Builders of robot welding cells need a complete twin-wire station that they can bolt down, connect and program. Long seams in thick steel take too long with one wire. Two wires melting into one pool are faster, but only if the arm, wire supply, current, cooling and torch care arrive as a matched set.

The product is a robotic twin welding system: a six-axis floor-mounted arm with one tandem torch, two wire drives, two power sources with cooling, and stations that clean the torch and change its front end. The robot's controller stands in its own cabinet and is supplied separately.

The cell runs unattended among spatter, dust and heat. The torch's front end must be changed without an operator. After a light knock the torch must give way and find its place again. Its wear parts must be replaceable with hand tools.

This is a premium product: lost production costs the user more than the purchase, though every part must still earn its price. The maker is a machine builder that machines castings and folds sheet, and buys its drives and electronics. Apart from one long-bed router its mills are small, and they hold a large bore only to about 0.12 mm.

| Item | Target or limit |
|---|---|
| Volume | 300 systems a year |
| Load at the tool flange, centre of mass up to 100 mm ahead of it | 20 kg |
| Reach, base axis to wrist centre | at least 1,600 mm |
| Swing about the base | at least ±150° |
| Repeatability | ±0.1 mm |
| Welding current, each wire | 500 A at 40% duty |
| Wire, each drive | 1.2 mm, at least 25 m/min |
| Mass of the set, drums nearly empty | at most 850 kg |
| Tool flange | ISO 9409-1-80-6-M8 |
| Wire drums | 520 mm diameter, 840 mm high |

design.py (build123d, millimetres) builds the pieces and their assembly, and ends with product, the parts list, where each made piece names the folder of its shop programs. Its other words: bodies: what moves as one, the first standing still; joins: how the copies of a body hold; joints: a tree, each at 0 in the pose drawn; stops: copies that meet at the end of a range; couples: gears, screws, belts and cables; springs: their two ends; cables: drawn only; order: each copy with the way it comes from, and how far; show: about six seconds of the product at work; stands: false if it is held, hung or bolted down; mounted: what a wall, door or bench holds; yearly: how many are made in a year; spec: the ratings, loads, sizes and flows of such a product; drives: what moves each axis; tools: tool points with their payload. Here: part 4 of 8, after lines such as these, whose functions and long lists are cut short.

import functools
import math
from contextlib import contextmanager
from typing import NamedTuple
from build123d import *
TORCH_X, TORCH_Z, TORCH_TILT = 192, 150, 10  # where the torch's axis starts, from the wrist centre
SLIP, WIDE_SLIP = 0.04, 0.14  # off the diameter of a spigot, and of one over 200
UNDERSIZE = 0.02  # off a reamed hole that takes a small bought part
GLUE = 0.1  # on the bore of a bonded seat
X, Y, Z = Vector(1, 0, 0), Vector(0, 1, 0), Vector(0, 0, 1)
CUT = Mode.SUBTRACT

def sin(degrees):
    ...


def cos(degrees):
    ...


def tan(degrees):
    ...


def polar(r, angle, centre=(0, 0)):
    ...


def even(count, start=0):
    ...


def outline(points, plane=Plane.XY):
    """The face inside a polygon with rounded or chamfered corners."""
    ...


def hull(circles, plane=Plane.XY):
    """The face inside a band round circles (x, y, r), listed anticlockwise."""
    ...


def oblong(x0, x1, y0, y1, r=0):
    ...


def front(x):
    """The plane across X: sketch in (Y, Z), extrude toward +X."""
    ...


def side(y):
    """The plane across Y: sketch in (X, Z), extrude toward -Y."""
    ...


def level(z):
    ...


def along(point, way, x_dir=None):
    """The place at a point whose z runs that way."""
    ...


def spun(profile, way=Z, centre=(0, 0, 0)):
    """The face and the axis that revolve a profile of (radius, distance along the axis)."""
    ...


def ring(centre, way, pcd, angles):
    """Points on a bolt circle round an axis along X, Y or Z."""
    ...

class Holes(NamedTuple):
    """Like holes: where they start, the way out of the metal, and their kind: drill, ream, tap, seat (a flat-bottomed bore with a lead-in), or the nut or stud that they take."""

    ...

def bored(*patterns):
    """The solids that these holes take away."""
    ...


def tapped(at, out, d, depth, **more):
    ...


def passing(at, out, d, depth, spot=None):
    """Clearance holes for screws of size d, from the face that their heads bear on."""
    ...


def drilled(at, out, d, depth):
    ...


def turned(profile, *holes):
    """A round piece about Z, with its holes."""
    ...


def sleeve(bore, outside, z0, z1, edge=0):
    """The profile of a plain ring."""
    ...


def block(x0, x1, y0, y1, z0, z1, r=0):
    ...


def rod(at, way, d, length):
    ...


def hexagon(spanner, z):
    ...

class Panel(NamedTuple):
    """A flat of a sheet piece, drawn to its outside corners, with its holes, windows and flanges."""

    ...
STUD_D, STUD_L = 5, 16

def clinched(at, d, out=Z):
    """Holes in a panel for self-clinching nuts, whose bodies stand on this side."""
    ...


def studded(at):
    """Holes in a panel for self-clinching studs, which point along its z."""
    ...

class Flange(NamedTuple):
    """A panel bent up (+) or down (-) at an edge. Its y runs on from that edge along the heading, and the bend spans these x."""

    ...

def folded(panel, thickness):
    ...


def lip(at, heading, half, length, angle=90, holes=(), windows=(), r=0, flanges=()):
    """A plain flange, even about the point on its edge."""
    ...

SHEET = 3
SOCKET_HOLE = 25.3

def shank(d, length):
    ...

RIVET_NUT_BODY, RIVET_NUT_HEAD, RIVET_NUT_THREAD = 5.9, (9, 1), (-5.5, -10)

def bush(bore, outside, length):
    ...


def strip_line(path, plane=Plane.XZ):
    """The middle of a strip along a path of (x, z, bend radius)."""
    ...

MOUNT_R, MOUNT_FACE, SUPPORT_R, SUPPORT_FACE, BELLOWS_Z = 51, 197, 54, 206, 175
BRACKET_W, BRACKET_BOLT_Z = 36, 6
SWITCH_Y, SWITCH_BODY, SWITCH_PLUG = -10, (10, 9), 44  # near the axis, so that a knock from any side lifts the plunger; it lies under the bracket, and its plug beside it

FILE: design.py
def make_collision_switch():
    d, high = SWITCH_BODY
    with BuildPart() as switch:
        revolve(*spun([(0, MOUNT_FACE - SUPPORT_FACE), (2, MOUNT_FACE - SUPPORT_FACE, -0.5), (2, -7), (4, -7), (4, 0), (d / 2, 0), (d / 2, high, -0.5), (0, high)]))
        add([rod((0, 0, high / 2), -X, high - 1, SWITCH_PLUG), rod((-SWITCH_PLUG, 0, 0.5), Z, d, 16)])
    return switch.part


# ---------------------------------------------------------------- torch holder. The bracket lies in (X, Z) of the wrist; clamp, body and coupling have z along the torch
CLAMP_R, CLAMP_BORE, CLAMP_Z, CLAMP_FLAT, CLAMP_GAP = 43, 62, (18, 70), 41, 0.5
CLAMP_BOLT_X, CLAMP_BOLT_Z, SADDLE_SCREW_Z = 36, (33, 55), (34, 52)


def under_clamp(z):
    """A point (X, Z) of the wrist on the flat under the torch clamp."""
    return TORCH_X + z * cos(TORCH_TILT) - CLAMP_FLAT * sin(TORCH_TILT), TORCH_Z - z * sin(TORCH_TILT) - CLAMP_FLAT * cos(TORCH_TILT)


TORCH_BRACKET = [(SUPPORT_FACE, -26), (226, -26, 3), under_clamp(62), under_clamp(24), (SUPPORT_FACE + 6, 60, 20), (SUPPORT_FACE, 48)]
BRACKET_WINDOW = [(217, 38, 4), (230, 38, 4), (237, 78, 4), (220, 80, 4)]
SWITCH_NOTCH = [(SUPPORT_FACE - 9, SWITCH_Y, 7), (SUPPORT_FACE + 5, SWITCH_Y, 7)]
TORCH_BRACKET_BOLTS = passing([Vector(SUPPORT_FACE + 12, BRACKET_BOLT_Z, s * BRACKET_W / 4) for s in (-1, 1)], X, 8, 12, (14, 17))
TORCH_BRACKET_THREADS = tapped([Vector(*under_clamp(z), 0) for z in SADDLE_SCREW_Z], Vector(sin(TORCH_TILT), cos(TORCH_TILT), 0), 6, 13)
SADDLE_SCREWS = passing([Vector(0, 3.5 - CLAMP_FLAT, z) for z in SADDLE_SCREW_Z], Y, 6, 3.5, (11, 7.5))
SADDLE_THREADS = tapped([Vector(x, -CLAMP_GAP, z) for x in (-CLAMP_BOLT_X - 1, CLAMP_BOLT_X + 1) for z in CLAMP_BOLT_Z], Y, 5, 11)
CAP_BOLTS = passing([Vector(p.X, 11, p.Z) for p in SADDLE_THREADS.at], Y, 5, 11 - CLAMP_GAP, (9.5, 20))


def make_torch_bracket():
    with BuildPart() as bracket:
        extrude(outline(TORCH_BRACKET), BRACKET_W / 2, both=True)
        extrude(outline(BRACKET_WINDOW), BRACKET_W / 2, both=True, mode=CUT)
        extrude(hull(SWITCH_NOTCH), BRACKET_W / 2, both=True, mode=CUT)
        add(bored(TORCH_BRACKET_BOLTS, TORCH_BRACKET_THREADS), mode=CUT)
    return bracket.part


def clamp_half(low, high):
    with BuildSketch(level(CLAMP_Z[0])) as half:
        Circle(CLAMP_R)
        Circle(CLAMP_BORE / 2, mode=CUT)
        add(outline(oblong(-CLAMP_R - 1, CLAMP_R + 1, low, high)), mode=Mode.INTERSECT)
    return half.sketch.face()


def make_clamp_saddle():
    with BuildPart() as saddle:
        extrude(clamp_half(-CLAMP_FLAT, -CLAMP_GAP), CLAMP_Z[1] - CLAMP_Z[0], dir=Z)
        add(bored(SADDLE_SCREWS, SADDLE_THREADS), mode=CUT)
    return saddle.part


def make_clamp_cap():
    with BuildPart() as cap:
        extrude(clamp_half(CLAMP_GAP, CLAMP_R + 1), CLAMP_Z[1] - CLAMP_Z[0], dir=Z)
        add(bored(CAP_BOLTS), mode=CUT)
    return cap.part


# The torch body lies in a bush of laminate, which keeps torch and neck off the robot
BODY_D, BODY_RING_Z, BODY_END, BODY_BORE, CAGE_THREAD = 56, (6, 15), 95, 44, (55, 1.5)
INSERT_D, INSERT_Z, NOSE_D, SUNK = 46, (62, 113), 45, 3  # the socket insulator; its contacts lie so far under its faces
HOSE_PACK_D, CUFF_D, CUFF_Z, CUFF_SPIGOT, CUFF_SLIT, STRAP_BAND = 46, 56, (-24, BODY_RING_Z[0]), (52, 10), (3, 22), (9, 0.7)
CUFF_END = CUFF_Z[1] + CUFF_SPIGOT[1]
TORCH_BODY = [
    (CUFF_SPIGOT[0] / 2, BODY_RING_Z[0], -0.5), (CLAMP_R, BODY_RING_Z[0], -1), (CLAMP_R, BODY_RING_Z[1], -0.5), (BODY_D / 2, BODY_RING_Z[1]), (BODY_D / 2, 72), (26.3, 72), (26.3, 76), (CAGE_THREAD[0] / 2, 76), (CAGE_THREAD[0] / 2, BODY_END, -1),
    (INSERT_D / 2, BODY_END, -0.5), (INSERT_D / 2, INSERT_Z[0]), (BODY_BORE / 2, INSERT_Z[0]), (BODY_BORE / 2, CUFF_END), (CUFF_SPIGOT[0] / 2, CUFF_END),
]
TORCH_INSULATOR = [
    ((BODY_D + GLUE) / 2, BODY_RING_Z[1], -0.5), (CLAMP_R - 1, BODY_RING_Z[1]), (CLAMP_R - 1, CLAMP_Z[0]), (CLAMP_BORE / 2, CLAMP_Z[0]), (CLAMP_BORE / 2, CLAMP_Z[1] + 2, -0.5), ((BODY_D + GLUE) / 2, CLAMP_Z[1] + 2),
]
# The changer's coupling. A sprung cone wedges six balls into the groove of the neck's collar, and so draws it onto its seat.
# The rack's forks take a neck by its flats, and its lifters push the sleeve back
COUPLING_Z, COLLAR_D, COLLAR_END, SHANK_D, FLATS, FLATS_Z, SHELL_Z, SPIGOT_END = 98, 56, 131, 50, 44, (143, 151), 154, 166
BALL_D, BALL_R, BALL_Z, BALL_ANGLES, LOCK_CONE, LOCK_TRAVEL = 8, 30.3, 116, even(6), 6, 7
RACE_D = BALL_D + 1  # of the groove's section; the balls bear on its rear flank at 45 degrees
RACE_AT = polar((RACE_D - BALL_D) / 2, 45, (BALL_R, BALL_Z))
CAGE_R, CAGE_Z, SPRING_SEAT, NUT_THREAD, NUT_Z, NUT_R = 34, 74, 78, (64, 1.5), (130, 139), 39
RING_R, RING_Z, RING_RELIEF, SLEEVE_R, SLEEVE_Z, LOCK_SPRING = 41, (108, 128), 36.3, 46, (CLAMP_Z[1] + 1, 141), (80, 4)  # spring: outside, wire
BALL_CAGE = [
    (CAGE_THREAD[0] / 2, CAGE_Z, -1), (LOCK_SPRING[0] / 2, CAGE_Z, -0.5), (LOCK_SPRING[0] / 2, SPRING_SEAT), (CAGE_R, SPRING_SEAT), (CAGE_R, NUT_Z[0], -0.5), (30.8, NUT_Z[0]), (30.8, NUT_Z[0] + 2), (NUT_THREAD[0] / 2, NUT_Z[0] + 2), (NUT_THREAD[0] / 2, NUT_Z[1], -1),
    (COLLAR_D / 2, NUT_Z[1], -1), (COLLAR_D / 2, COUPLING_Z), (INSERT_D / 2, COUPLING_Z), (INSERT_D / 2, BODY_END), (28, BODY_END), (28, BODY_END - 4), (CAGE_THREAD[0] / 2, BODY_END - 4),
]
BALL_WAYS = [drilled([Vector(*polar(CAGE_R, a), BALL_Z)], Vector(*polar(1, a)), BALL_D - 0.5, 7) for a in BALL_ANGLES]  # too narrow for a ball to fall in
BALL_SEATS = [ball_way._replace(d=BALL_D + 0.1, depth=5.3, through=False) for ball_way in BALL_WAYS]
CONE_R = BALL_R + BALL_D / 2 / cos(LOCK_CONE)  # over the balls
LOCK_RING = [
    (CAGE_R + 0.05, RING_Z[0], -0.3), (RING_R + 0.045, RING_Z[0]), (RING_R + 0.045, RING_Z[1], -0.5), (RING_RELIEF, RING_Z[1]), (RING_RELIEF, BALL_Z + 4.7),
    (CONE_R + 3 * tan(LOCK_CONE), BALL_Z + 3), (CAGE_R + 0.05, BALL_Z - (CONE_R - CAGE_R - 0.05) / tan(LOCK_CONE)),
]
BARB_R, BARB_Z, BARB_LAND, BARB_ANGLE = RING_R - 0.4, RING_Z[0] - 0.2, 1.5, 15  # the ring snaps in past a barb, which holds the sleeve when it is warm
LOCK_SLEEVE = [
    (CLAMP_R + 0.5, SLEEVE_Z[0], -0.3), (SLEEVE_R, SLEEVE_Z[0], -1), (SLEEVE_R, 112), (SLEEVE_R - 2.5, SLEEVE_Z[1], -1), (NUT_R + 0.2, SLEEVE_Z[1], -0.3), (NUT_R + 0.2, RING_Z[1]), (RING_R, RING_Z[1]), (RING_R, BARB_Z),
    (BARB_R, BARB_Z), (BARB_R, BARB_Z - BARB_LAND), (RING_R + 0.5, BARB_Z - BARB_LAND - (RING_R + 0.5 - BARB_R) / tan(BARB_ANGLE)), (RING_R + 0.5, CLAMP_Z[1] + LOCK_TRAVEL), (CLAMP_R + 0.5, CLAMP_Z[1] + LOCK_TRAVEL),
]
TORCH_NUT = [(NUT_THREAD[0] / 2, NUT_Z[0]), (NUT_R, NUT_Z[0], -0.5), (NUT_R, NUT_Z[1], -0.5), (NUT_THREAD[0] / 2, NUT_Z[1], -1)]
NUT_PIN_HOLES = Holes(ring((0, 0, NUT_Z[1]), Z, 71, even(2, 20)), Z, "drill", 4, 5)
NECK_PLUG_Z, NECK_PLUG_L = INSERT_Z[1] + 0.2, 16  # the neck's insulator lies at the floor of a recess that takes the socket's nose
NECK_SHANK = [
    (INSERT_D / 2, COUPLING_Z, -0.5), ((COLLAR_D - SLIP) / 2, COUPLING_Z, -1), ((COLLAR_D - SLIP) / 2, COLLAR_END, -0.5), (SHANK_D / 2, COLLAR_END), (SHANK_D / 2, SHELL_Z),
    (21.9, SHELL_Z), (21.9, SPIGOT_END, -0.5), (19, SPIGOT_END), (19, NECK_PLUG_Z + NECK_PLUG_L), (INSERT_D / 2, NECK_PLUG_Z + NECK_PLUG_L),
]
# The conductors plug into contact bands. The tubes for coolant and gas pass O-rings, and then push open the stops in their tails
TIP_Y, CONDUCTOR, COOLANT, COOLANT_Z = 8.5, (10, 2.5), (5, 0.8), 8.5  # tubes: diameter and wall
TUBE_LEAD_IN = 0.4  # at both ends of each tube that passes an O-ring
CONDUCTORS_AT, COOLANT_AT = [(s * TIP_Y, 0) for s in (-1, 1)], [(0, s * COOLANT_Z) for s in (-1, 1)]
COOLANT_PORTS, GAS_AT = [(s * 5.5, s * 14) for s in (-1, 1)], (5.5, -14)  # each coolant port lies beside its own pole; the gas stub keys the neck
PORTS_AT, PINS_Z = [*COOLANT_PORTS, GAS_AT], COUPLING_Z - 7
TUBE_O_RING, GLAND_D, GLAND_L = (COOLANT[0], 1.5), 7.4, 2
CONTACT_D, CONTACT_Z, BAND = 14.5, (INSERT_Z[0] + SUNK, INSERT_Z[1] - SUNK), (9.8, 11.2, 14)  # band: free bore, outside, length
TAIL_D, TAIL_Z, STOP_D, STOP_L = 9, (INSERT_Z[0] - 12, CONTACT_Z[1] - GLAND_L), 7, 32
INSULATOR = sleeve(0, INSERT_D - GLUE, 0, NECK_PLUG_L, 0.5)
INSULATOR_HOLES = [drilled([Vector(*p, NECK_PLUG_L) for p in at], Z, d + GLUE, NECK_PLUG_L) for at, d in ((CONDUCTORS_AT, CONDUCTOR[0]), (PORTS_AT, COOLANT[0]))]
SOCKET_INSULATOR = [(0, INSERT_Z[0]), ((INSERT_D - GLUE) / 2, INSERT_Z[0], -0.5), ((INSERT_D - GLUE) / 2, BODY_END), (NOSE_D / 2, BODY_END), (NOSE_D / 2, INSERT_Z[1], -1), (0, INSERT_Z[1])]
SOCKET_WAYS = [drilled([Vector(*p, INSERT_Z[1]) for p in at], Z, d + 0.2, SUNK) for at, d in ((CONDUCTORS_AT, CONDUCTOR[0]), (PORTS_AT, COOLANT[0]))]
SOCKET_SEATS = [Holes([Vector(*p, INSERT_Z[0]) for p in at], -Z, "drill", d, floor - INSERT_Z[0]) for at, d, floor in ((CONDUCTORS_AT, CONTACT_D, CONTACT_Z[1]), (PORTS_AT, TAIL_D, TAIL_Z[1]), (PORTS_AT, GLAND_D, CONTACT_Z[1]))]
LINER_WAY, LINER_SLEEVE, BARREL_BORE, BARREL_L = 4.5, 5.5, 12.2, 20  # the strands of the 70 mm2 coaxial cable fill 75% of the barrel, round a sleeve that keeps the crimp off the liner
BAND_FLOOR, PIN_FLOOR, BARREL_FLOOR = CONTACT_Z[1] - BAND[2] - 0.2, PINS_Z - 2, CONTACT_Z[0] + BARREL_L
CONTACT_SOCKET = [
    (BARREL_BORE / 2, CONTACT_Z[0]), ((CONTACT_D - GLUE) / 2, CONTACT_Z[0], -0.2), ((CONTACT_D - GLUE) / 2, CONTACT_Z[1], -0.3), (BAND[1] / 2, CONTACT_Z[1]), (BAND[1] / 2, BAND_FLOOR),
    (5.1, BAND_FLOOR), (5.1, PIN_FLOOR), ((LINER_SLEEVE - UNDERSIZE) / 2, PIN_FLOOR), ((LINER_SLEEVE - UNDERSIZE) / 2, BARREL_FLOOR), (BARREL_BORE / 2, BARREL_FLOOR),
]
HOSE_D, TAIL_BARB, TAIL_R = 10, CONTACT_Z[0], (TAIL_D - GLUE) / 2  # for push-lock hose of bore 5
STOP_FLOOR = TAIL_Z[1] - STOP_L - 1  # room for the reamer
HOSE_TAIL = [
    (1.75, TAIL_Z[0]), (2.4, TAIL_Z[0]), (3.1, TAIL_Z[0] + 4), (2.5, TAIL_Z[0] + 4), (2.5, TAIL_Z[0] + 6), (3.1, TAIL_Z[0] + 6), (3.1, TAIL_Z[0] + 7), (2.5, TAIL_Z[0] + 7), (2.5, TAIL_BARB), (TAIL_R, TAIL_BARB),
    (TAIL_R, TAIL_Z[1], -0.2), ((STOP_D - UNDERSIZE) / 2, TAIL_Z[1]), ((STOP_D - UNDERSIZE) / 2, TAIL_Z[1] - STOP_L), (STOP_D / 2 - 0.1, TAIL_Z[1] - STOP_L), (STOP_D / 2 - 0.1, STOP_FLOOR), (1.75, STOP_FLOOR),
]


def tube_stub(z0, z1):
    """A length of coolant tube, with lead-ins for the O-rings."""
    r, bore = COOLANT[0] / 2, COOLANT[0] / 2 - COOLANT[1]
    return [(bore, z0), (r, z0, -TUBE_LEAD_IN), (r, z1, -TUBE_LEAD_IN), (bore, z1)]


GAS_STUB = tube_stub(PINS_Z, NECK_PLUG_Z + NECK_PLUG_L + 2)
# The cuff takes the pull and the twist of the hose pack; a worm drive clamp closes its slits, and four set screws peg it in the body
CUFF = [(HOSE_PACK_D / 2, CUFF_Z[0], -1), (CUFF_D / 2, CUFF_Z[0]), (CUFF_D / 2, CUFF_Z[1]), (CUFF_SPIGOT[0] / 2 - 0.15, CUFF_Z[1]), (CUFF_SPIGOT[0] / 2 - 0.15, CUFF_END - 0.2, -0.5), (HOSE_PACK_D / 2, CUFF_END - 0.2)]
BODY_CUFF_THREADS = [tapped([Vector(*polar(CLAMP_R, a), sum(BODY_RING_Z) / 2)], Vector(*polar(1, a)), 4, CLAMP_R - CUFF_SPIGOT[0] / 2 + 0.2, through=True) for a in even(4)]
CUFF_PEG_HOLES = [drilled(pegged.at, pegged.out, 4.2, CLAMP_R - HOSE_PACK_D / 2 + 1) for pegged in BODY_CUFF_THREADS]


def make_torch_body():
    return turned(TORCH_BODY, *BODY_CUFF_THREADS)


def make_torch_insulator():
    return turned(TORCH_INSULATOR)


def make_hose_cuff():
    with BuildPart() as cuff:
        revolve(*spun(CUFF))
        add([Rot(0, 0, a) * block(0, CUFF_D, -CUFF_SLIT[0] / 2, CUFF_SLIT[0] / 2, CUFF_Z[0], CUFF_Z[0] + CUFF_SLIT[1]) for a in even(4, 45)], mode=CUT)
        add(bored(*CUFF_PEG_HOLES), mode=CUT)
    return cuff.part


def make_cuff_clamp():
    (wide, thick), r = STRAP_BAND, CUFF_D / 2
    with BuildPart() as clamp:
        revolve(*spun(sleeve(CUFF_D, CUFF_D + 2 * thick, 0, wide)))
        add([block(-7, 7, r + 0.1, r + 9, -1, wide + 1, 2), rod((7, r + 5, wide / 2), X, 7, 6)])
    return clamp.part


def make_socket_insulator():
    with BuildPart() as insulator:
        revolve(*spun(SOCKET_INSULATOR))
        for pattern in (*SOCKET_SEATS, *SOCKET_WAYS):
            add(bored(pattern), mode=CUT)
    return insulator.part


@functools.cache
def make_contact_socket():
    return turned(CONTACT_SOCKET)


@functools.cache
def make_hose_tail():
    return turned(HOSE_TAIL)


@functools.cache
def make_flow_stop():
    floor = TAIL_Z[1] - STOP_L
    with BuildPart() as valve:
        revolve(*spun([(1.75, floor), (STOP_D / 2, floor, -0.3), (STOP_D / 2, TAIL_Z[1]), (2.6, TAIL_Z[1]), (2.6, PINS_Z - 4), (1.6, PINS_Z - 5), (1.6, PINS_Z - 6), (2.7, PINS_Z - 6), (2.7, floor + 1), (1.75, floor + 1)]))
        add([block(-2.7, 2.7, -0.4, 0.4, PINS_Z - 2, PINS_Z), rod((0, 0, PINS_Z - 9), Z, 1, 8), rod((0, 0, PINS_Z - 10), Z, 4, 2)])
    return valve.part


def make_gas_stub():
    return turned(GAS_STUB)


def make_ball_cage():
    with BuildPart() as cage:
        revolve(*spun(BALL_CAGE))
        for pattern in (BALL_WAYS, BALL_SEATS):
            add(bored(*pattern), mode=CUT)
    return cage.part


@functools.cache
def make_ball():
    return Solid.make_sphere(BALL_D / 2)


def make_lock_ring():
    return turned(LOCK_RING)


def make_lock_sleeve():
    return turned(LOCK_SLEEVE)


def make_lock_spring():
    outside, wire = LOCK_SPRING
    return bush(outside - 2 * wire, outside, RING_Z[0] - SPRING_SEAT)


def make_torch_nut():
    return turned(TORCH_NUT, NUT_PIN_HOLES)


@functools.cache
def make_neck_shank():
    with BuildPart() as piece:
        revolve(*spun(NECK_SHANK))
        add(Solid.make_torus(RACE_AT[0], RACE_D / 2, level(RACE_AT[1])), mode=CUT)
        add([Rot(0, 0, a) * block(-SHANK_D, SHANK_D, FLATS / 2, SHANK_D, *FLATS_Z) for a in even(2)], mode=CUT)
    return piece.part


def make_insulator():
    return turned(INSULATOR, *INSULATOR_HOLES)


# ---------------------------------------------------------------- torch neck, in the frame of the torch; s runs along its middle
NECK_BEND, NECK_BEND_AT, NECK_BEND_R, NECK_WALL, NOZZLE_AT = 30, 212, 200, 3, 367
NECK_STRAIGHT = NECK_BEND_AT + NECK_BEND_R * math.radians(NECK_BEND)
OVAL, COLLAR_L, COLLAR_SPIGOT = (52, 34, 12), 30, 12  # width, height, corner; the insulating collar between neck and nozzle
NECK_ROWS = [(SPIGOT_END + 2, 50, 50, 24.5), (190, 49, 46, 20), (NECK_BEND_AT, 49, 41, 16.5), (247, 50.5, 36, 13), (282, *OVAL), (NECK_STRAIGHT, *OVAL)]

def neck_at(s, y=0, z=0):
    """The place on the neck with z forward and y upward."""
    angle = math.degrees((min(max(s, NECK_BEND_AT), NECK_STRAIGHT) - NECK_BEND_AT) / NECK_BEND_R)
    beyond = min(s - NECK_BEND_AT, 0) + max(s - NECK_STRAIGHT, 0)
    return Pos(NECK_BEND_AT, 0, -NECK_BEND_R) * Rot(0, angle, 0) * along((beyond, y, NECK_BEND_R + z), X)


def oval(width, height, corner, less=0):
    return oblong(less - width / 2, width / 2 - less, less - height / 2, height / 2 - less, corner - less)


@functools.cache
def neck_skin(less, beyond=0):
    sections = [neck_at(s) * outline(oval(*sizes, less)) for s, *sizes in NECK_ROWS]
    with BuildPart() as skin:
        loft(sections)
        extrude(sections[0], NECK_ROWS[0][0] - SHELL_Z + beyond, dir=-X)
        extrude(sections[-1], NOZZLE_AT - COLLAR_L - NECK_STRAIGHT + beyond, dir=X.rotate(Axis.Y, NECK_BEND))
    return skin.part


def neck_shell(keep):
    """The neck's tube is cast in halves and bonded"""
    with BuildPart() as shell:
        add(neck_skin(0))
        add(neck_skin(NECK_WALL, 5), mode=CUT)
        split(bisect_by=Plane.XZ, keep=keep)
    return shell.part


def make_near_neck_shell():
    return neck_shell(Keep.TOP)


def make_far_neck_shell():
    return neck_shell(Keep.BOTTOM)


# Each pole is a conductor and a coolant tube, brazed into a bridge and a cooling block. The coolant runs forward in the upper tube,
# through the tip carrier into the nozzle's jacket, and back in the lower tube. Along the nozzle, z = 0 is its rim
CARRIER_Z, BLOCK_FACE, BLOCK_L, BLOCK_SOCKET, TUBE_ENTRY, TIP_SEAT = (-10, 30), 16, 26, 10, 3, 52
BRIDGE_S, BRIDGE_L = 208, 12  # its front face on the neck, its length
CONDUCTOR_S = (PINS_Z, NOZZLE_AT + BLOCK_FACE - BLOCK_L + BLOCK_SOCKET)
COOLANT_S = (PINS_Z, NOZZLE_AT + BLOCK_FACE + TUBE_ENTRY)
JOGGLE_S, JOGGLE_ANGLE, JOGGLE_R = 135, 20, 20  # the coolant tubes step in from their ports


def neck_line(start, end, y, z):
    """Straight, bend and straight of a tube that lies so far off the neck's middle."""
    at = lambda s: neck_at(s, y, z).position
    return [Edge.make_line(at(start), at(NECK_BEND_AT)), Edge.make_three_point_arc(at(NECK_BEND_AT), at(NECK_BEND_AT + 50), at(NECK_STRAIGHT)), Edge.make_line(at(NECK_STRAIGHT), at(end))]


def coolant_line(s):
    """The middle of the upper (1) or the lower (-1) coolant tube."""
    port = Vector(0, *COOLANT_PORTS[s > 0])
    inward = Vector(0, *COOLANT_AT[s > 0]) - port
    path = [(COOLANT_S[0], 0), (JOGGLE_S, 0, JOGGLE_R), (JOGGLE_S + inward.length / tan(JOGGLE_ANGLE), inward.length, JOGGLE_R), (NECK_BEND_AT, inward.length)]
    return [*strip_line(path, Plane(port, X, X.cross(inward))).edges().sort_by(Axis.X), *neck_line(*COOLANT_S, 0, s * COOLANT_Z)[1:]]


def bent_tube(edges, d, wall, lead_in=0):
    with BuildPart() as tube:
        with BuildSketch(Plane(edges[0] @ 0, z_dir=edges[0] % 0)):
            Circle(d / 2)
            Circle(d / 2 - wall, mode=CUT)
        sweep(path=Wire(edges))
        if lead_in:
            chamfer([end.outer_wire().edge() for end in tube.faces().filter_by(GeomType.PLANE)], lead_in)
    return tube.part


@functools.cache
def make_conductor():
    return bent_tube(neck_line(*CONDUCTOR_S, 0, 0), *CONDUCTOR)


def make_coolant_tube():
    return bent_tube(coolant_line(1), *COOLANT, TUBE_LEAD_IN)


def make_return_tube():
    return bent_tube(coolant_line(-1), *COOLANT, TUBE_LEAD_IN)


HOLDER_D, HOLDER_THREAD, HOLDER_FLATS = 12.5, (10, 1, 9), (11, 8)
POLE = [(*CONDUCTORS_AT[1], HOLDER_D / 2), (*COOLANT_AT[1], 3.5)]  # the poles stand 2 apart, and 2 off the shells
BLOCK_TUBE_WAY = drilled([Vector(*COOLANT_AT[1], 0)], Z, COOLANT[0] + GLUE, BLOCK_L)
BLOCK_LINER_WAY = drilled([Vector(*CONDUCTORS_AT[1], 0)], Z, LINER_WAY, BLOCK_L)
BLOCK_THREAD = tapped([Vector(*CONDUCTORS_AT[1], 0)], Z, HOLDER_THREAD[0], HOLDER_THREAD[2] + 2, pitch=HOLDER_THREAD[1])
BLOCK_CONDUCTOR_SEAT = Holes([Vector(*CONDUCTORS_AT[1], -BLOCK_L)], -Z, "drill", CONDUCTOR[0] + GLUE, BLOCK_SOCKET)
BRIDGE_HOLES = [drilled([Vector(*at[1], 0)], Z, size[0] + GLUE, BRIDGE_L) for at, size in ((CONDUCTORS_AT, CONDUCTOR), (COOLANT_AT, COOLANT))]


@functools.cache
def make_cooling_block():
    with BuildPart() as cooler:
        extrude(hull(POLE), BLOCK_L, dir=-Z)
        for pattern in (BLOCK_TUBE_WAY, BLOCK_LINER_WAY, BLOCK_THREAD, BLOCK_CONDUCTOR_SEAT):
            add(bored(pattern), mode=CUT)
    return cooler.part


def bridge_outline():
    """The coolant tube lies in an open saddle."""
    return (hull(POLE) - Pos(*COOLANT_AT[1]) * Rot(0, 0, 135) * outline(oblong(0, 5, -6, 6))).face()


@functools.cache
def make_cooling_bridge():
    with BuildPart() as bridge:
        extrude(bridge_outline(), BRIDGE_L, dir=-Z)
        add(bored(*BRIDGE_HOLES), mode=CUT)
    return bridge.part


# The tip carrier holds the poles apart and off the nozzle, and seals the coolant's way between them
CARRIER = oval(*OVAL, NECK_WALL + 0.1)
CARRIER_POCKET = [(*CONDUCTORS_AT[1], 9), (*COOLANT_AT[1], 4), (*CONDUCTORS_AT[0], 9), (*COOLANT_AT[0], 4)]
CARRIER_FLOOR = CARRIER_Z[1] - BLOCK_FACE
CARRIER_GAS_WAYS = drilled([Vector(*polar(7, a + 180 * (x < 0), (x, y)), CARRIER_Z[1]) for x, y in CONDUCTORS_AT for a in (-75, -25, 25, 75)], Z, 2.8, CARRIER_FLOOR)
CARRIER_HOLDER_WAYS, CARRIER_TUBE_WAYS = (drilled([Vector(*p, CARRIER_Z[1]) for p in at], Z, d + 0.1, CARRIER_FLOOR) for at, d in ((CONDUCTORS_AT, HOLDER_D), (COOLANT_AT, COOLANT[0])))
NIPPLE_D, NIPPLE_L, NIPPLE_O_RING = 7, 7, (4.5, 1.5)
CARRIER_GLANDS = [Holes([Vector(*p, z) for p in COOLANT_AT], out, kind, d, depth) for z, out, kind, d, depth in ((BLOCK_FACE, -Z, "drill", GLAND_D, GLAND_L), (CARRIER_Z[1], Z, "seat", NIPPLE_D, NIPPLE_L))]
CARRIER_PIN_HOLE = Holes([Vector(CARRIER[1][0], 0, CARRIER_Z[0] / 2)], X, "drill", 4.1, 3.1)
COLLAR_PIN_THREAD = tapped([Vector(OVAL[0] / 2, 0, CARRIER_Z[0] / 2)], X, 4, NECK_WALL + 0.3, through=True)
# The liner is brazed into the nozzle at its flange and its nose; the gap between the two is the water jacket. Two ceramic tubes in it keep spatter off the tip holders.
# The tips are changed through the mouth with a box spanner 8. The nozzle comes off only when the neck is out of the torch, and the stops have shut the coolant
NOZZLE_ROWS = [(0, *OVAL), (46, *OVAL), (66, 44, 27.4, 10.6), (66.4, 43, 26.4, 10.2), (88, 35, 20, 9)]
LINER, LINER_BORE, LINER_WAIST, LINER_FLANGE, LINER_Z, JACKET_END, NIPPLE_SEAT = (37, 20, 9.9), 17, 8, 4, (CARRIER_Z[1], 69), 65, 3
LINER_BORES = drilled([Vector(*p, LINER_Z[1]) for p in CONDUCTORS_AT], Z, LINER_BORE, LINER_Z[1] - LINER_Z[0])
LINER_PORTS = [Holes([Vector(*p, LINER_Z[0]) for p in COOLANT_AT], -Z, "drill", d, depth) for d, depth in ((4, 20), (COOLANT[0] + GLUE, NIPPLE_SEAT))]
SPATTER_GUARD, NIPPLE_GROOVE = (14.5, LINER_BORE - GLUE, LINER_Z[1] - LINER_Z[0]), (-4.5, -2.5)  # each nipple keeps its O-ring in a groove
NOZZLE_NIPPLE = [
    (1.5, 0.5 - NIPPLE_L), ((NIPPLE_D - GLUE) / 2, 0.5 - NIPPLE_L, -0.5), ((NIPPLE_D - GLUE) / 2, NIPPLE_GROOVE[0]), (2.3, NIPPLE_GROOVE[0]), (2.3, NIPPLE_GROOVE[1]), ((NIPPLE_D - GLUE) / 2, NIPPLE_GROOVE[1]),
    ((NIPPLE_D - GLUE) / 2, 0), (COOLANT[0] / 2, 0), (COOLANT[0] / 2, NIPPLE_SEAT, -0.2), (1.5, NIPPLE_SEAT),
]
HOLDER_L = TIP_SEAT - BLOCK_FACE
TIP_HOLDER = [
    (LINER_WAY / 2, -HOLDER_THREAD[2]), (HOLDER_THREAD[0] / 2, -HOLDER_THREAD[2], -0.7), (HOLDER_THREAD[0] / 2, -2), (4.3, -2), (4.3, 0), (HOLDER_D / 2, 0), (HOLDER_D / 2, HOLDER_L, -0.5),
    (4, HOLDER_L), (4, HOLDER_L - 11), (3.4, HOLDER_L - 11), (3.4, HOLDER_L - 14), (LINER_WAY / 2, HOLDER_L - 14),
]
TIP_THREAD, TIP_L = 8, 35
# The clamping lever straddles the collar. Its fingers wedge two lugs of the nozzle back at 6 degrees, which locks; its hooks catch the nozzle as it slides off
HOOK_T, HOOK_GAP, HOOK_PIVOT, HOOK_GRIP, HOOK_STUD, HOOK_OPENS = 2, 0.6, (10, -14), (-36, -22, -10), (6, 25), 26  # across and along from the nozzle's rim; the grip's back and its two ends
LUG_D, LUG_Z, LUG_TOP, CAM_ANGLE = 5, 4, OVAL[1] / 2 + 2.8, 35
CAM_AT = polar(LUG_D / 2 - 0.03, CAM_ANGLE + 90, (0, LUG_Z))
HOOK_CHEEK = [
    (HOOK_GRIP[0], HOOK_GRIP[1], 0), (24, HOOK_GRIP[1], 8), (24, 48, 12), (4, 48, 2), (4, 42, 2), (18, 42, 4), (18, -2, 5), (-7, -2, 1.5), (*polar(-6.8, CAM_ANGLE, CAM_AT), 1.5), (*polar(10, CAM_ANGLE, CAM_AT), 6),
    (12.5, 25, 5), (8, 32, 4), (0, 28, 5), (-5, 16, 6), (-22, 3, 4), (-22, HOOK_GRIP[2], 2), (HOOK_GRIP[0], HOOK_GRIP[2], 0),
]
HOOK_HALF = OVAL[1] / 2 + HOOK_GAP + HOOK_T
COLLAR_PIVOTS = [Holes([Vector(HOOK_PIVOT[0], s * OVAL[1] / 2, HOOK_PIVOT[1])], Y * s, "ream", 4, 4.5) for s in (-1, 1)]


def hook_cheek(s):
    """The lower (1) or the upper (-1) cheek, which has a stud for the thumb."""
    flat = lambda points: [(s * z, x - HOOK_GRIP[0], *r) for x, z, *r in points]
    holes = [drilled(flat([HOOK_PIVOT]), Z, 4.2, HOOK_T), *[Holes(flat([HOOK_STUD]), -Z, "ream", 3, HOOK_T, True)] * (s < 0)]
    return Flange((0, s * HOOK_HALF), 90 * s, tuple(sorted(s * z for z in HOOK_GRIP[1:])), 90, Panel(flat(HOOK_CHEEK), holes))


HOOK = Panel(oblong(*HOOK_GRIP[1:], -HOOK_HALF, HOOK_HALF), flanges=[hook_cheek(-1), hook_cheek(1)])


def make_nozzle_insulator():
    with BuildPart() as collar:
        extrude(outline(oval(*OVAL), level(-COLLAR_L)), COLLAR_L)
        extrude(outline(oval(*OVAL, NECK_WALL + GLUE / 2), level(-COLLAR_L)), -COLLAR_SPIGOT)
        extrude(hull(CARRIER_POCKET), COLLAR_L + COLLAR_SPIGOT, dir=-Z, mode=CUT)
        extrude(outline(oval(*OVAL, NECK_WALL)), CARRIER_Z[0], mode=CUT)
        add(bored(COLLAR_PIN_THREAD, *COLLAR_PIVOTS), mode=CUT)
    return collar.part


def make_tip_carrier():
    with BuildPart() as carrier:
        extrude(outline(CARRIER, level(CARRIER_Z[0])), CARRIER_Z[1] - CARRIER_Z[0])
        extrude(hull(CARRIER_POCKET, level(CARRIER_Z[0])), BLOCK_FACE - CARRIER_Z[0], dir=Z, mode=CUT)
        for pattern in (CARRIER_GAS_WAYS, CARRIER_HOLDER_WAYS, CARRIER_TUBE_WAYS, *CARRIER_GLANDS, CARRIER_PIN_HOLE):
            add(bored(pattern), mode=CUT)
    return carrier.part


@functools.cache
def nozzle_skin(less):
    with BuildPart() as skin:
        loft([outline(oval(*sizes, less), level(z)) for z, *sizes in NOZZLE_ROWS], ruled=True)
    return skin.part


@functools.cache
def nozzle_outside():
    with BuildPart() as outside:
        add(nozzle_skin(0))
        add([rod((0, -LUG_TOP, LUG_Z), Y, LUG_D, 2 * LUG_TOP), block(-LUG_D / 2, LUG_D / 2, -LUG_TOP, LUG_TOP, 0, LUG_Z)])
    return outside.part


@functools.cache
def make_gas_nozzle():
    with BuildPart() as nozzle:
        add(nozzle_outside())
        add(split(nozzle_skin(NECK_WALL), level(JACKET_END), Keep.BOTTOM, mode=Mode.PRIVATE), mode=CUT)
        extrude(outline(oval(*LINER, -GLUE / 2), level(JACKET_END)), LINER_Z[1] - JACKET_END, mode=CUT)
        loft([outline(oval(*LINER, 0.4), level(LINER_Z[1])), outline(oval(*NOZZLE_ROWS[-1][1:], NECK_WALL), level(NOZZLE_ROWS[-1][0]))], ruled=True, mode=CUT)
    return nozzle.part


def make_nozzle_liner():
    with BuildPart() as liner:
        extrude(outline(oval(*OVAL, NECK_WALL + GLUE / 2), level(LINER_Z[0])), LINER_FLANGE)
        extrude(outline(oval(*LINER), level(LINER_Z[0])), LINER_Z[1] - LINER_Z[0])
        add(block(-TIP_Y, TIP_Y, -LINER_WAIST / 2, LINER_WAIST / 2, *LINER_Z), mode=CUT)
        for pattern in (LINER_BORES, *LINER_PORTS):
            add(bored(pattern), mode=CUT)
    return liner.part


@functools.cache
def make_nozzle_nipple():
    return turned(NOZZLE_NIPPLE)


@functools.cache
def make_tip_holder():
    with BuildPart() as holder:
        revolve(*spun(TIP_HOLDER))
        add([Rot(0, 0, a) * block(HOLDER_FLATS[0] / 2, HOLDER_D, -HOLDER_D, HOLDER_D, HOLDER_L - HOLDER_FLATS[1], HOLDER_L) for a in even(2)], mode=CUT)
    return holder.part


@functools.cache
def make_contact_tip():
    end = TIP_L - TIP_THREAD + 6
    with BuildPart() as tip:
        revolve(*spun([(0, -TIP_THREAD), (4, -TIP_THREAD, -0.5), (4, 0), (5, 0), (5, 8), (3.9, 8), (3.9, 18), (2.5, end), (0, end)]))
        extrude(hexagon(8, 8), 10)
        add(rod((0, 0, -TIP_THREAD), Z, 1.4, end + TIP_THREAD), mode=CUT)
    return tip.part


def make_nozzle_hook():
    return folded(HOOK, HOOK_T)


# ---------------------------------------------------------------- floor units: x across, y backward from the front face, z up
PALLET_AT, PALLET_HALF, PALLET_Z = [(-565, 1169), (-175, 1169)], (195, 390), 120
STACK_AT = [(x - 5, 812) for x, _ in PALLET_AT]
STACK_BOLTS = [(x, y) for x in (-122, 122) for y in (60, 575)]  # cooler to pallet, source to cooler, lid to source
PALLET_TIES = passing([(x, 30, SHEET) for x in (-340, 340)], Z, 8, SHEET)
PALLET_SIDE_HOLES = drilled([(0, 30, SHEET), *((x, 97, SHEET) for x in (-340, 0, 340))], Z, 9, SHEET)
PALLET_FOOT = drilled([(0, 26, SHEET)], Z, 13.5, SHEET)  # an M12 floor anchor
PALLET_END = Panel(
    [(-188, 0), (188, 0), (188, PALLET_Z), (102, PALLET_Z), (102, 30, 5), (-102, 30, 5), (-102, PALLET_Z), (-188, PALLET_Z)],
    [drilled([(x, y, SHEET) for x in (-160, 160) for y in (26, 97)], Z, 14, SHEET)],
    flanges=[lip((s * 145, PALLET_Z), 90, 43, 42, -90, [PALLET_FOOT], r=3) for s in (-1, 1)],
)
PALLET = Panel(
    oblong(-PALLET_HALF[0], PALLET_HALF[0], -PALLET_HALF[1], PALLET_HALF[1]),
    [clinched([Vector(p) + Vector(STACK_AT[0]) - Vector(PALLET_AT[0]) for p in STACK_BOLTS], 5, -Z)],
    flanges=[
        *(Flange((0, s * PALLET_HALF[1]), 90 * s, (-188, 188), -90, PALLET_END) for s in (-1, 1)),
        *(lip((s * PALLET_HALF[0], 0), 90 - 90 * s, PALLET_HALF[1] - 7, PALLET_Z, -90, [PALLET_TIES, PALLET_SIDE_HOLES], [oblong(k * 191 - 96, k * 191 + 96, 22, 95, 5) for k in (-1, 1)]) for s in (-1, 1)),
    ],
)


@functools.cache
def make_pallet_half():
    return folded(PALLET, SHEET)


def across(points, half, middle=0):
    """A prism along x with this (y, z) outline."""
    return Solid.extrude(outline(points, front(middle - half)), (2 * half, 0, 0))


def screw_heads(y, at, d=9, sunk=1):
    """On a face of a bought unit that looks toward -Y."""
    return [rod((x, y + sunk, z), -Y, d, sunk + 2) for x, z in at]


def joined(solids, *cuts):
    """One part of a bought unit."""
    with BuildPart() as part:
        add(solids)
        for cut in cuts:
            add(cut, mode=CUT)
    return part.part


# Power sources and coolers share their plan: two trays, two sides, a rear panel and a moulded front
STACK_HALF, STACK_DEPTH, COOLER_H, SOURCE_H, SOURCE_DECK = 146, 600, 239, 510, 420
TRAY_T, TRAY_LIP, SIDE_T, MASK_Y, MASK_WALL = 2, 40, 1.5, 45, 2.8
SIDE_SCREW_Y, SIDE_SCREW_Z, END_SCREW_X, END_SCREW_Z = (90, 470), 28, (-105, 105), 20
SIDE_END = STACK_DEPTH - 20
BUNDLE_AT, HOSES_AT = (60, 250), [(48, 70), (72, 70)]  # on the rear panels: the hose bundle, coolant flow and return
SOURCE_SOCKETS, COOLER_SOCKET = {name: (x, 350) for name, x in (("unreeler", -105), ("bus", -50), ("cooler", 5))}, (60, 170)
MAINS_AT, MAINS_D = (-78, 260), 18  # a fixed cord, 4 x 6 mm2, in a gland M32
GAS_INLET, COUPLING_HOLE = (115, 330), 12.3  # the left source takes the hose from the cylinder's regulator; the right one has a plug there
TRAY_MIDDLE = (MASK_Y + STACK_DEPTH) / 2
TRAY_STUDS, TRAY_EARTH, TRAY_NUTS = studded([(x, y) for x in (-122, 122) for y in (80, 540)]), studded([(20, 575)]), clinched(STACK_BOLTS, 5)  # studs below, nuts above
TRAY = Panel(
    oblong(-STACK_HALF, STACK_HALF, MASK_Y, STACK_DEPTH),
    [TRAY_STUDS, TRAY_EARTH, TRAY_NUTS],
    flanges=[
        *(lip((s * STACK_HALF, TRAY_MIDDLE), 90 - 90 * s, TRAY_MIDDLE - MASK_Y - 5, TRAY_LIP, holes=[clinched([(s * (TRAY_MIDDLE - y), SIDE_SCREW_Z) for y in SIDE_SCREW_Y], 5)]) for s in (-1, 1)),
        *(lip((0, y), heading, STACK_HALF - 5, TRAY_LIP - 10, holes=[clinched([(x, END_SCREW_Z) for x in END_SCREW_X], 5)]) for y, heading in ((MASK_Y, -90), (STACK_DEPTH, 90))),
    ],
)


def side_screws(height):
    return passing([(y, z, SIDE_T) for y in SIDE_SCREW_Y for z in (SIDE_SCREW_Z, height - SIDE_SCREW_Z)], Z, 5, SIDE_T)


def end_screws(height):
    return [(x, z) for x in END_SCREW_X for z in (END_SCREW_Z, height - END_SCREW_Z)]


def rear_panel(height, *holes):
    """Its flanges reach round the corners to the sides."""
    half, vents = STACK_HALF + SIDE_T + 0.3, [oblong(-110, 10, z, z + 10, 4) for z in range(50, 190, 20)]
    flanges = [lip((s * half, height / 2), 90 - 90 * s, height / 2 - 1, STACK_DEPTH + SIDE_T - SIDE_END - 0.5) for s in (-1, 1)]
    return Panel(oblong(-half, half, 1, height - 1), [passing(end_screws(height), Z, 5, SIDE_T), *(drilled(at, Z, d, SIDE_T) for at, d in holes)], vents, flanges)


SOURCE_SIDE = Panel(oblong(MASK_Y + 1, SIDE_END, 10, SOURCE_DECK - 20, 2), [side_screws(SOURCE_DECK)])
COOLER_SIDE = Panel(oblong(MASK_Y + 1, SIDE_END, 10, COOLER_H - 20, 2), [side_screws(COOLER_H)], [oblong(y, y + 62, z, z + 7, 3) for y in range(110, 400, 76) for z in range(46, 196, 15)])
TANK_SIDE = COOLER_SIDE._replace(windows=())
SOURCE_REAR = rear_panel(SOURCE_DECK, ([BUNDLE_AT], 63.3), ([MAINS_AT], 32.3), ([GAS_INLET], COUPLING_HOLE), (list(SOURCE_SOCKETS.values()), SOCKET_HOLE))
COOLER_REAR = rear_panel(COOLER_H, (HOSES_AT, 14), ([COOLER_SOCKET], SOCKET_HOLE))
# The lid's front flange shuts the back of the moulded front, and carries the two lugs; a handle runs inside each rail
RAIL_Y, RAIL_LEAN, LID_FRONT, LID_LUG = (MASK_Y + 6, STACK_DEPTH - 3), 10, 83.5, (70, 112, 101)
RAIL_MIDDLE, RAIL_HALF = sum(RAIL_Y) / 2, (RAIL_Y[1] - RAIL_Y[0]) / 2
RAIL = [(RAIL_Y[1], 0, 0), (RAIL_Y[0], 0, 0), (RAIL_Y[0], 42, 6), (105, 42, 12), (128, 90, 10), (514, 82, 40), (RAIL_Y[1], 20, 10)]
HANDLE_D, HANDLE_Y, HANDLE_UP, HANDLE_SCREW_Y = 25, (MASK_Y + 3, 400), 62, (150, 370)
HANDLE = sleeve(0, HANDLE_D, *HANDLE_Y, 1)
HANDLE_THREADS = tapped([Vector(HANDLE_D / 2, 0, y) for y in HANDLE_SCREW_Y], X, 6, 13)
LID_FLANGE_HALF = [(STACK_HALF - 5, 0), (STACK_HALF - 5, 7), (STACK_HALF + 1, 7), (132, LID_FRONT), (LID_LUG[1], LID_FRONT), LID_LUG[1:], LID_LUG[::2], (LID_LUG[0], LID_FRONT)]
LID_FLANGE = Panel(
    [*LID_FLANGE_HALF, *((-x, z) for x, z in LID_FLANGE_HALF[::-1])],
    flanges=[lip((s * sum(LID_LUG[:2]) / 2, LID_LUG[2]), 90, (LID_LUG[1] - LID_LUG[0]) / 2, 20, -90, r=4) for s in (-1, 1)],
)


def lid_rail(s):
    screw_holes = passing([(s * (RAIL_MIDDLE - y), HANDLE_UP) for y in HANDLE_SCREW_Y], Z, 6, TRAY_T)
    return Flange((s * STACK_HALF, RAIL_MIDDLE), 90 - 90 * s, (-RAIL_HALF, RAIL_HALF), 90 + RAIL_LEAN, Panel([(s * (RAIL_MIDDLE - y), up, r) for y, up, r in RAIL], [screw_holes]))


def handle_place(s):
    """On the lid, with z backward and x toward the rail."""
    out, up = Vector(s * cos(RAIL_LEAN), 0, sin(RAIL_LEAN)), Vector(-s * sin(RAIL_LEAN), 0, cos(RAIL_LEAN))
    return along(X * s * STACK_HALF + up * HANDLE_UP - out * (TRAY_T + HANDLE_D / 2), Y, out)


SOURCE_LID = Panel(
    oblong(-STACK_HALF, STACK_HALF, MASK_Y, RAIL_Y[1]),
    [passing([(x, y, TRAY_T) for x, y in STACK_BOLTS], Z, 5, TRAY_T)],
    flanges=[Flange((0, MASK_Y), -90, (5 - STACK_HALF, STACK_HALF - 5), 90, LID_FLANGE), lid_rail(-1), lid_rail(1)],
)


@functools.cache
def make_handle():
    return turned(HANDLE, HANDLE_THREADS)


@functools.cache
def make_tank_side():
    return folded(TANK_SIDE, SIDE_T)


@functools.cache
def make_tray():
    return folded(TRAY, TRAY_T)


@functools.cache
def make_source_side():
    return folded(SOURCE_SIDE, SIDE_T)


@functools.cache
def make_cooler_side():
    return folded(COOLER_SIDE, SIDE_T)


@functools.cache
def make_source_rear():
    return folded(SOURCE_REAR, SIDE_T)


@functools.cache
def make_cooler_rear():
    return folded(COOLER_REAR, SIDE_T)


@functools.cache
def make_source_lid():
    return folded(SOURCE_LID, TRAY_T)


def inset(points, less):
    """An anticlockwise polygon moved inward."""
    moved = []
    for before, here, after in zip([points[-1], *points], points, [*points[1:], points[0]]):
        a, b = (Z.cross(Vector(*q) - Vector(*p)).normalized() for p, q in ((before, here), (here, after)))
        moved.append(tuple(Vector(*here) + (a + b) * less / (1 + a.dot(b)))[:2])
    return moved


class Mask(NamedTuple):
    """A moulded front: its face (y, z) from the top down, the height of the case behind it, and where its louvres begin."""

    face: tuple
    deck: float
    louvres: range


SOURCE_MASK = Mask(((70, SOURCE_H + 2), (28, 498), (-26, 335), (-28, 315), (0, 235), (0, 1.8), (70, 0)), SOURCE_DECK, range(36, 220, 24))
LOUVRED_MASK = Mask(((70, COOLER_H), (0, COOLER_H - 1.8), (0, 1.8), (70, 0)), COOLER_H, range(36, 120, 24))
FILLER_MASK = Mask(((70, COOLER_H), (0, COOLER_H - 1.8), (0, 168), (-24, 140), (0, 34), (0, 1.8), (70, 0)), COOLER_H, range(0))
MASK_PLAN = [(-122, -40), (122, -40), (176, 80), (-176, 80)]
MASK_FRONT = [(-149, -9), (149, -9), (149, SOURCE_DECK), (130, SOURCE_H + 12), (-130, SOURCE_H + 12), (-149, SOURCE_DECK)]
FILLER_AT, FILLER_D, FOOT_HOLE = (18, 194), 30, oblong(13, 23, 13, 23, 4.5)
FILLER_THREAD = tapped([Vector(FILLER_AT[0], 6, FILLER_AT[1])], -Y, 20, 16, pitch=2.5)  # the neck of the coolant tank


def mask_body(mask, less):
    with BuildPart() as body:
        loft([outline(inset(MASK_FRONT, less + drawn), side(y)) for y, drawn in ((60, 0), (-40, 2.6))], ruled=True)
        add(across(inset(list(mask.face), less), 200), mode=Mode.INTERSECT)
        extrude(outline(inset(MASK_PLAN, less), level(-9)), SOURCE_H + 30, mode=Mode.INTERSECT)
        for x, z in end_screws(mask.deck):
            revolve(*spun([(0, -40), (8.2 + less, -40), (6.7 + less, MASK_Y - MASK_WALL + 2 * less), (0, MASK_Y - MASK_WALL + 2 * less)], Y, (x, 0, z)), mode=CUT)
    return body.part


@functools.cache
def mask_skin(mask):
    return split(mask_body(mask, 0), side(MASK_Y))


def moulded_front(mask, *windows):
    slots = [[(-118, z + 5), (-75, z), (75, z), (118, z + 5), (118, z + 17), (75, z + 12), (-75, z + 12), (-118, z + 17)] for z in mask.louvres]
    with BuildPart() as front_piece:
        add(mask_skin(mask))
        add(mask_body(mask, MASK_WALL), mode=CUT)
        add([Solid.extrude_taper(outline(window, side(y)), (0, -y - 30, 0), 1) for window, y in [*((slot, 6) for slot in slots), *windows]], mode=CUT)
        add(bored(passing([Vector(x, MASK_Y - MASK_WALL, z) for x, z in end_screws(mask.deck)], -Y, 5, MASK_WALL)), mode=CUT)
    return front_piece.part


def on_slope(low, high):
    """The place on a slope of the source's front, with y running up it."""
    rise = Vector(0, *high) - Vector(0, *low)
    return along((0, *low), X.cross(rise), X)


PANEL, SOCKET_PANEL = on_slope(SOURCE_MASK.face[2], SOURCE_MASK.face[1]), on_slope(SOURCE_MASK.face[4], SOURCE_MASK.face[3])
PANEL_BOLTS, SOCKET_PANEL_BOLTS = (passing([(s * x, y, 2) for x, y in pair for s in (-1, 1)], Z, 4, 2, (8, 2)) for pair in (((104, 16), (98, 142)), ((102, 12), (108, 70))))
FRONT_NUT_HOLES = [drilled([(slope * Pos(x, y)).position for x, y, _ in bolts.at], Plane(slope).z_dir, RIVET_NUT_BODY, MASK_WALL) for slope, bolts in ((PANEL, PANEL_BOLTS), (SOCKET_PANEL, SOCKET_PANEL_BOLTS))]


@functools.cache
def source_moulding():
    return moulded_front(SOURCE_MASK, (oblong(-85, 85, 355, 455, 6), 30), (oblong(-100, 100, 250, 300, 6), 6))


@functools.cache
def make_source_front():
    with BuildPart() as front_piece:
        add(source_moulding())
        add(bored(*FRONT_NUT_HOLES), mode=CUT)
    return front_piece.part


def make_louvred_cooler_front():
    return moulded_front(LOUVRED_MASK, (oblong(-112, -60, 172, 200, 6), 6), (FOOT_HOLE, 6))


def make_filler_cooler_front():
    x, z = FILLER_AT
    with BuildPart() as front_piece:
        add(moulded_front(FILLER_MASK, (oblong(8, 16, 40, 135, 3), 6), (FOOT_HOLE, 6)))  # the window on the coolant's level
        add([rod((x, -1, z), Y, FILLER_D, 6), *(rod((port, -1, z), Y, 26, 6) for port in (-74, -38))], mode=CUT)
    return front_piece.part


FASCIA_T = 1
COOLER_FASCIA = Panel([(-120, 208, 3), (-120, 146, 3), (0, 132, 400), (120, 146, 3), (120, 208, 3)], [drilled([(x, 186, FASCIA_T) for x in (-100, -70)], Z, 24, FASCIA_T)])


def make_cooler_fascia():
    return folded(COOLER_FASCIA, FASCIA_T)


def make_filler_cap():
    return joined([turned([*shank(FILLER_THREAD.d, 18), (25.5, 0), (25, 18, 3), (0, 18)]), block(-5, 5, -22, 22, 18, 30, 3)])


SCREEN, KNOB_AT, PANEL_T = (-80, 80, 62, 134), (14, 30), 4


def over_rivet_nuts(bolts):
    return bored(bolts) + [rod((x, y, 0), Z, RIVET_NUT_HEAD[0] + 0.4, RIVET_NUT_HEAD[1]) for x, y, _ in bolts.at]


@functools.cache
def make_touch_panel():
    face = Solid.extrude(outline([(-118, 4, 8), (118, 4, 8), (112, 154, 14), (-112, 154, 14)]), (0, 0, PANEL_T))
    return joined([face, rod((*KNOB_AT, PANEL_T), Z, 6, 12), block(-88, -48, 22, 38, PANEL_T, 10, 7)], block(*SCREEN, 2, PANEL_T, 3), over_rivet_nuts(PANEL_BOLTS))


@functools.cache
def make_screen():
    return joined(block(*SCREEN, 2, PANEL_T, 3))


@functools.cache
def make_dial():
    return turned([(3, 0.5), (21, 0.5), (21, 4), (17, 6), (16, 20, 3), (0, 20), (0, 12), (3, 12)])


@functools.cache
def make_socket_panel():
    face = Solid.extrude(outline([(-112, 5, 14), (112, 5, 14), (120, 78, 6), (-120, 78, 6)]), (0, 0, 3))
    return joined([face, *(rod((x, 40, 2), Z, d, high) for x, d, high in ((-78, 50, 10), (-18, 38, 5), (38, 38, 5), (92, 44, 16))), block(-84, -72, 16, 64, 12, 28, 4)], rod((92, 40, 6), Z, 22, 12), over_rivet_nuts(SOCKET_PANEL_BOLTS))


MODULE_BOLTS = passing([(x, y, TRAY_T + 6) for x, y in TRAY_STUDS.at], Z, STUD_D, 6)
MODULE_FOOT = (-134, 134, 68, 552, TRAY_T, TRAY_T + 6)


@functools.cache
def make_inverter():
    """Fan, finned heat sinks, power board, capacitors, transformer, choke and output terminals"""
    floor = MODULE_FOOT[5]
    fins = [block(x, x + 5, 120, 330, floor, floor + 150) for x in range(-100, 100, 24)]
    parts = [block(-90, 90, 70, 108, floor, floor + 180), block(-110, 110, 110, 400, floor + 150, floor + 162), block(-80, 80, 360, 470, floor, floor + 150, 20), rod((0, 510, floor), Z, 60, 130), block(32, 90, 500, 530, floor, 280)]
    return joined([block(*MODULE_FOOT), *fins, *parts, *(rod((x, 160, floor + 162), Z, 50, 90) for x in (-70, 0, 70))], bored(MODULE_BOLTS))


# The cooler fills both cases: the left holds the radiator, the right the tank and the pump
def make_cooling_set():
    """Radiator and fans"""
    floor = MODULE_FOOT[5]
    parts = [block(-134, -80, 100, 480, floor, 192), *(rod((-80, y, 105), X, 150, 50) for y in (195, 385))]
    return joined([block(*MODULE_FOOT), *parts], bored(MODULE_BOLTS))


def make_tank_set():
    """The tank's neck takes the cap, and its rib shows the level."""
    floor, rib = MODULE_FOOT[5], across([(72, 40), (72, 135), (-19, 135), (2.5, 40)], 3.5, 12)
    parts = [block(-105, 105, 70, 260, floor, 190, 15), rod((70, 260, floor + 52), Y, 100, 140), block(40, 100, 280, 380, floor, floor + 20), rod(FILLER_THREAD.at[0], Y, 26, 90), rib]
    return joined([block(*MODULE_FOOT), *parts], bored(MODULE_BOLTS, FILLER_THREAD))


# The twin controller hangs on the left source. Its case lies on the source's side with x backward and y upward
CONTROLLER_Y, CONTROLLER_Z, CONTROLLER_OUT = (58, 505), (42, 378), 78
CONTROLLER_MIDDLE, CONTROLLER_HALF = [sum(CONTROLLER_Y) / 2, sum(CONTROLLER_Z) / 2], [(b - a) / 2 - 5 for a, b in (CONTROLLER_Y, CONTROLLER_Z)]
MODULE_SCREWS = [(u, v) for u in (-148, -9, 9, 148) for v in (15, 63)]
CONTROLLER_LEADS, CONTROLLER_GLANDS = [(110, 39), (70, 39)], [(-85, 20), (-45, 20)]
CONTROLLER_WINDOW = [(149, 62, 4), (418, 62, 4), (386, 256, 8), (200, 256, 8)]
CONTROLLER_INLAY = Panel(oblong(137, 430, 50, 268, 4))

CONTROLLER_CASE = Panel(
    oblong(*CONTROLLER_Y, *CONTROLLER_Z),
    [drilled([(y, 348, TRAY_T) for y in (102, 282)], Z, 5, TRAY_T)],
    [CONTROLLER_WINDOW],
    flanges=[
        lip((CONTROLLER_Y[0], CONTROLLER_MIDDLE[1]), 180, CONTROLLER_HALF[1], CONTROLLER_OUT, holes=[clinched(MODULE_SCREWS, 4)], windows=[oblong(-138, 138, 23, 55, 3)]),
        lip((CONTROLLER_Y[1], CONTROLLER_MIDDLE[1]), 0, CONTROLLER_HALF[1], CONTROLLER_OUT, holes=[drilled(CONTROLLER_LEADS, Z, 16, TRAY_T), drilled(CONTROLLER_GLANDS, Z, 20.3, TRAY_T)]),
        *(
            lip((CONTROLLER_MIDDLE[0], z), 90 * s, CONTROLLER_HALF[0], CONTROLLER_OUT, flanges=[lip((0, CONTROLLER_OUT), 90, CONTROLLER_HALF[0], 25, -90, [passing([(s * (y - CONTROLLER_MIDDLE[0]), CONTROLLER_Z[0] + TRAY_T - SIDE_SCREW_Z) for y in SIDE_SCREW_Y], Z, 5, TRAY_T)], r=3)])
            for s, z in zip((-1, 1), CONTROLLER_Z)
        ),
    ],
)
MODULE_HOLES = passing([(v, u, 3) for u, v in MODULE_SCREWS], Z, 4, 3)


def make_controller_case():
    return folded(CONTROLLER_CASE, TRAY_T)


@functools.cache
def make_closed_gland():
    return turned([*shank(20, 12), (14, 0), (14, 5, -0.5), (11, 5), (11, 14), (13, 14), (13, 36, 6), (0, 36)])


def make_controller_inlay():
    return folded(CONTROLLER_INLAY, SIDE_T)


def make_controller_module():
    sockets = [rod((39, y, 3), Z, d, 8) for d, rows in ((22, (22, 46, 70, 94, 118)), (40, (-118, -60))) for y in rows]
    return joined([block(9, 69, -156, 156, 0, 3, 3), block(25, 53, -135, 135, -180, 0), *sockets], bored(MODULE_HOLES), block(9, 69, -0.5, 0.5, 2, 3))
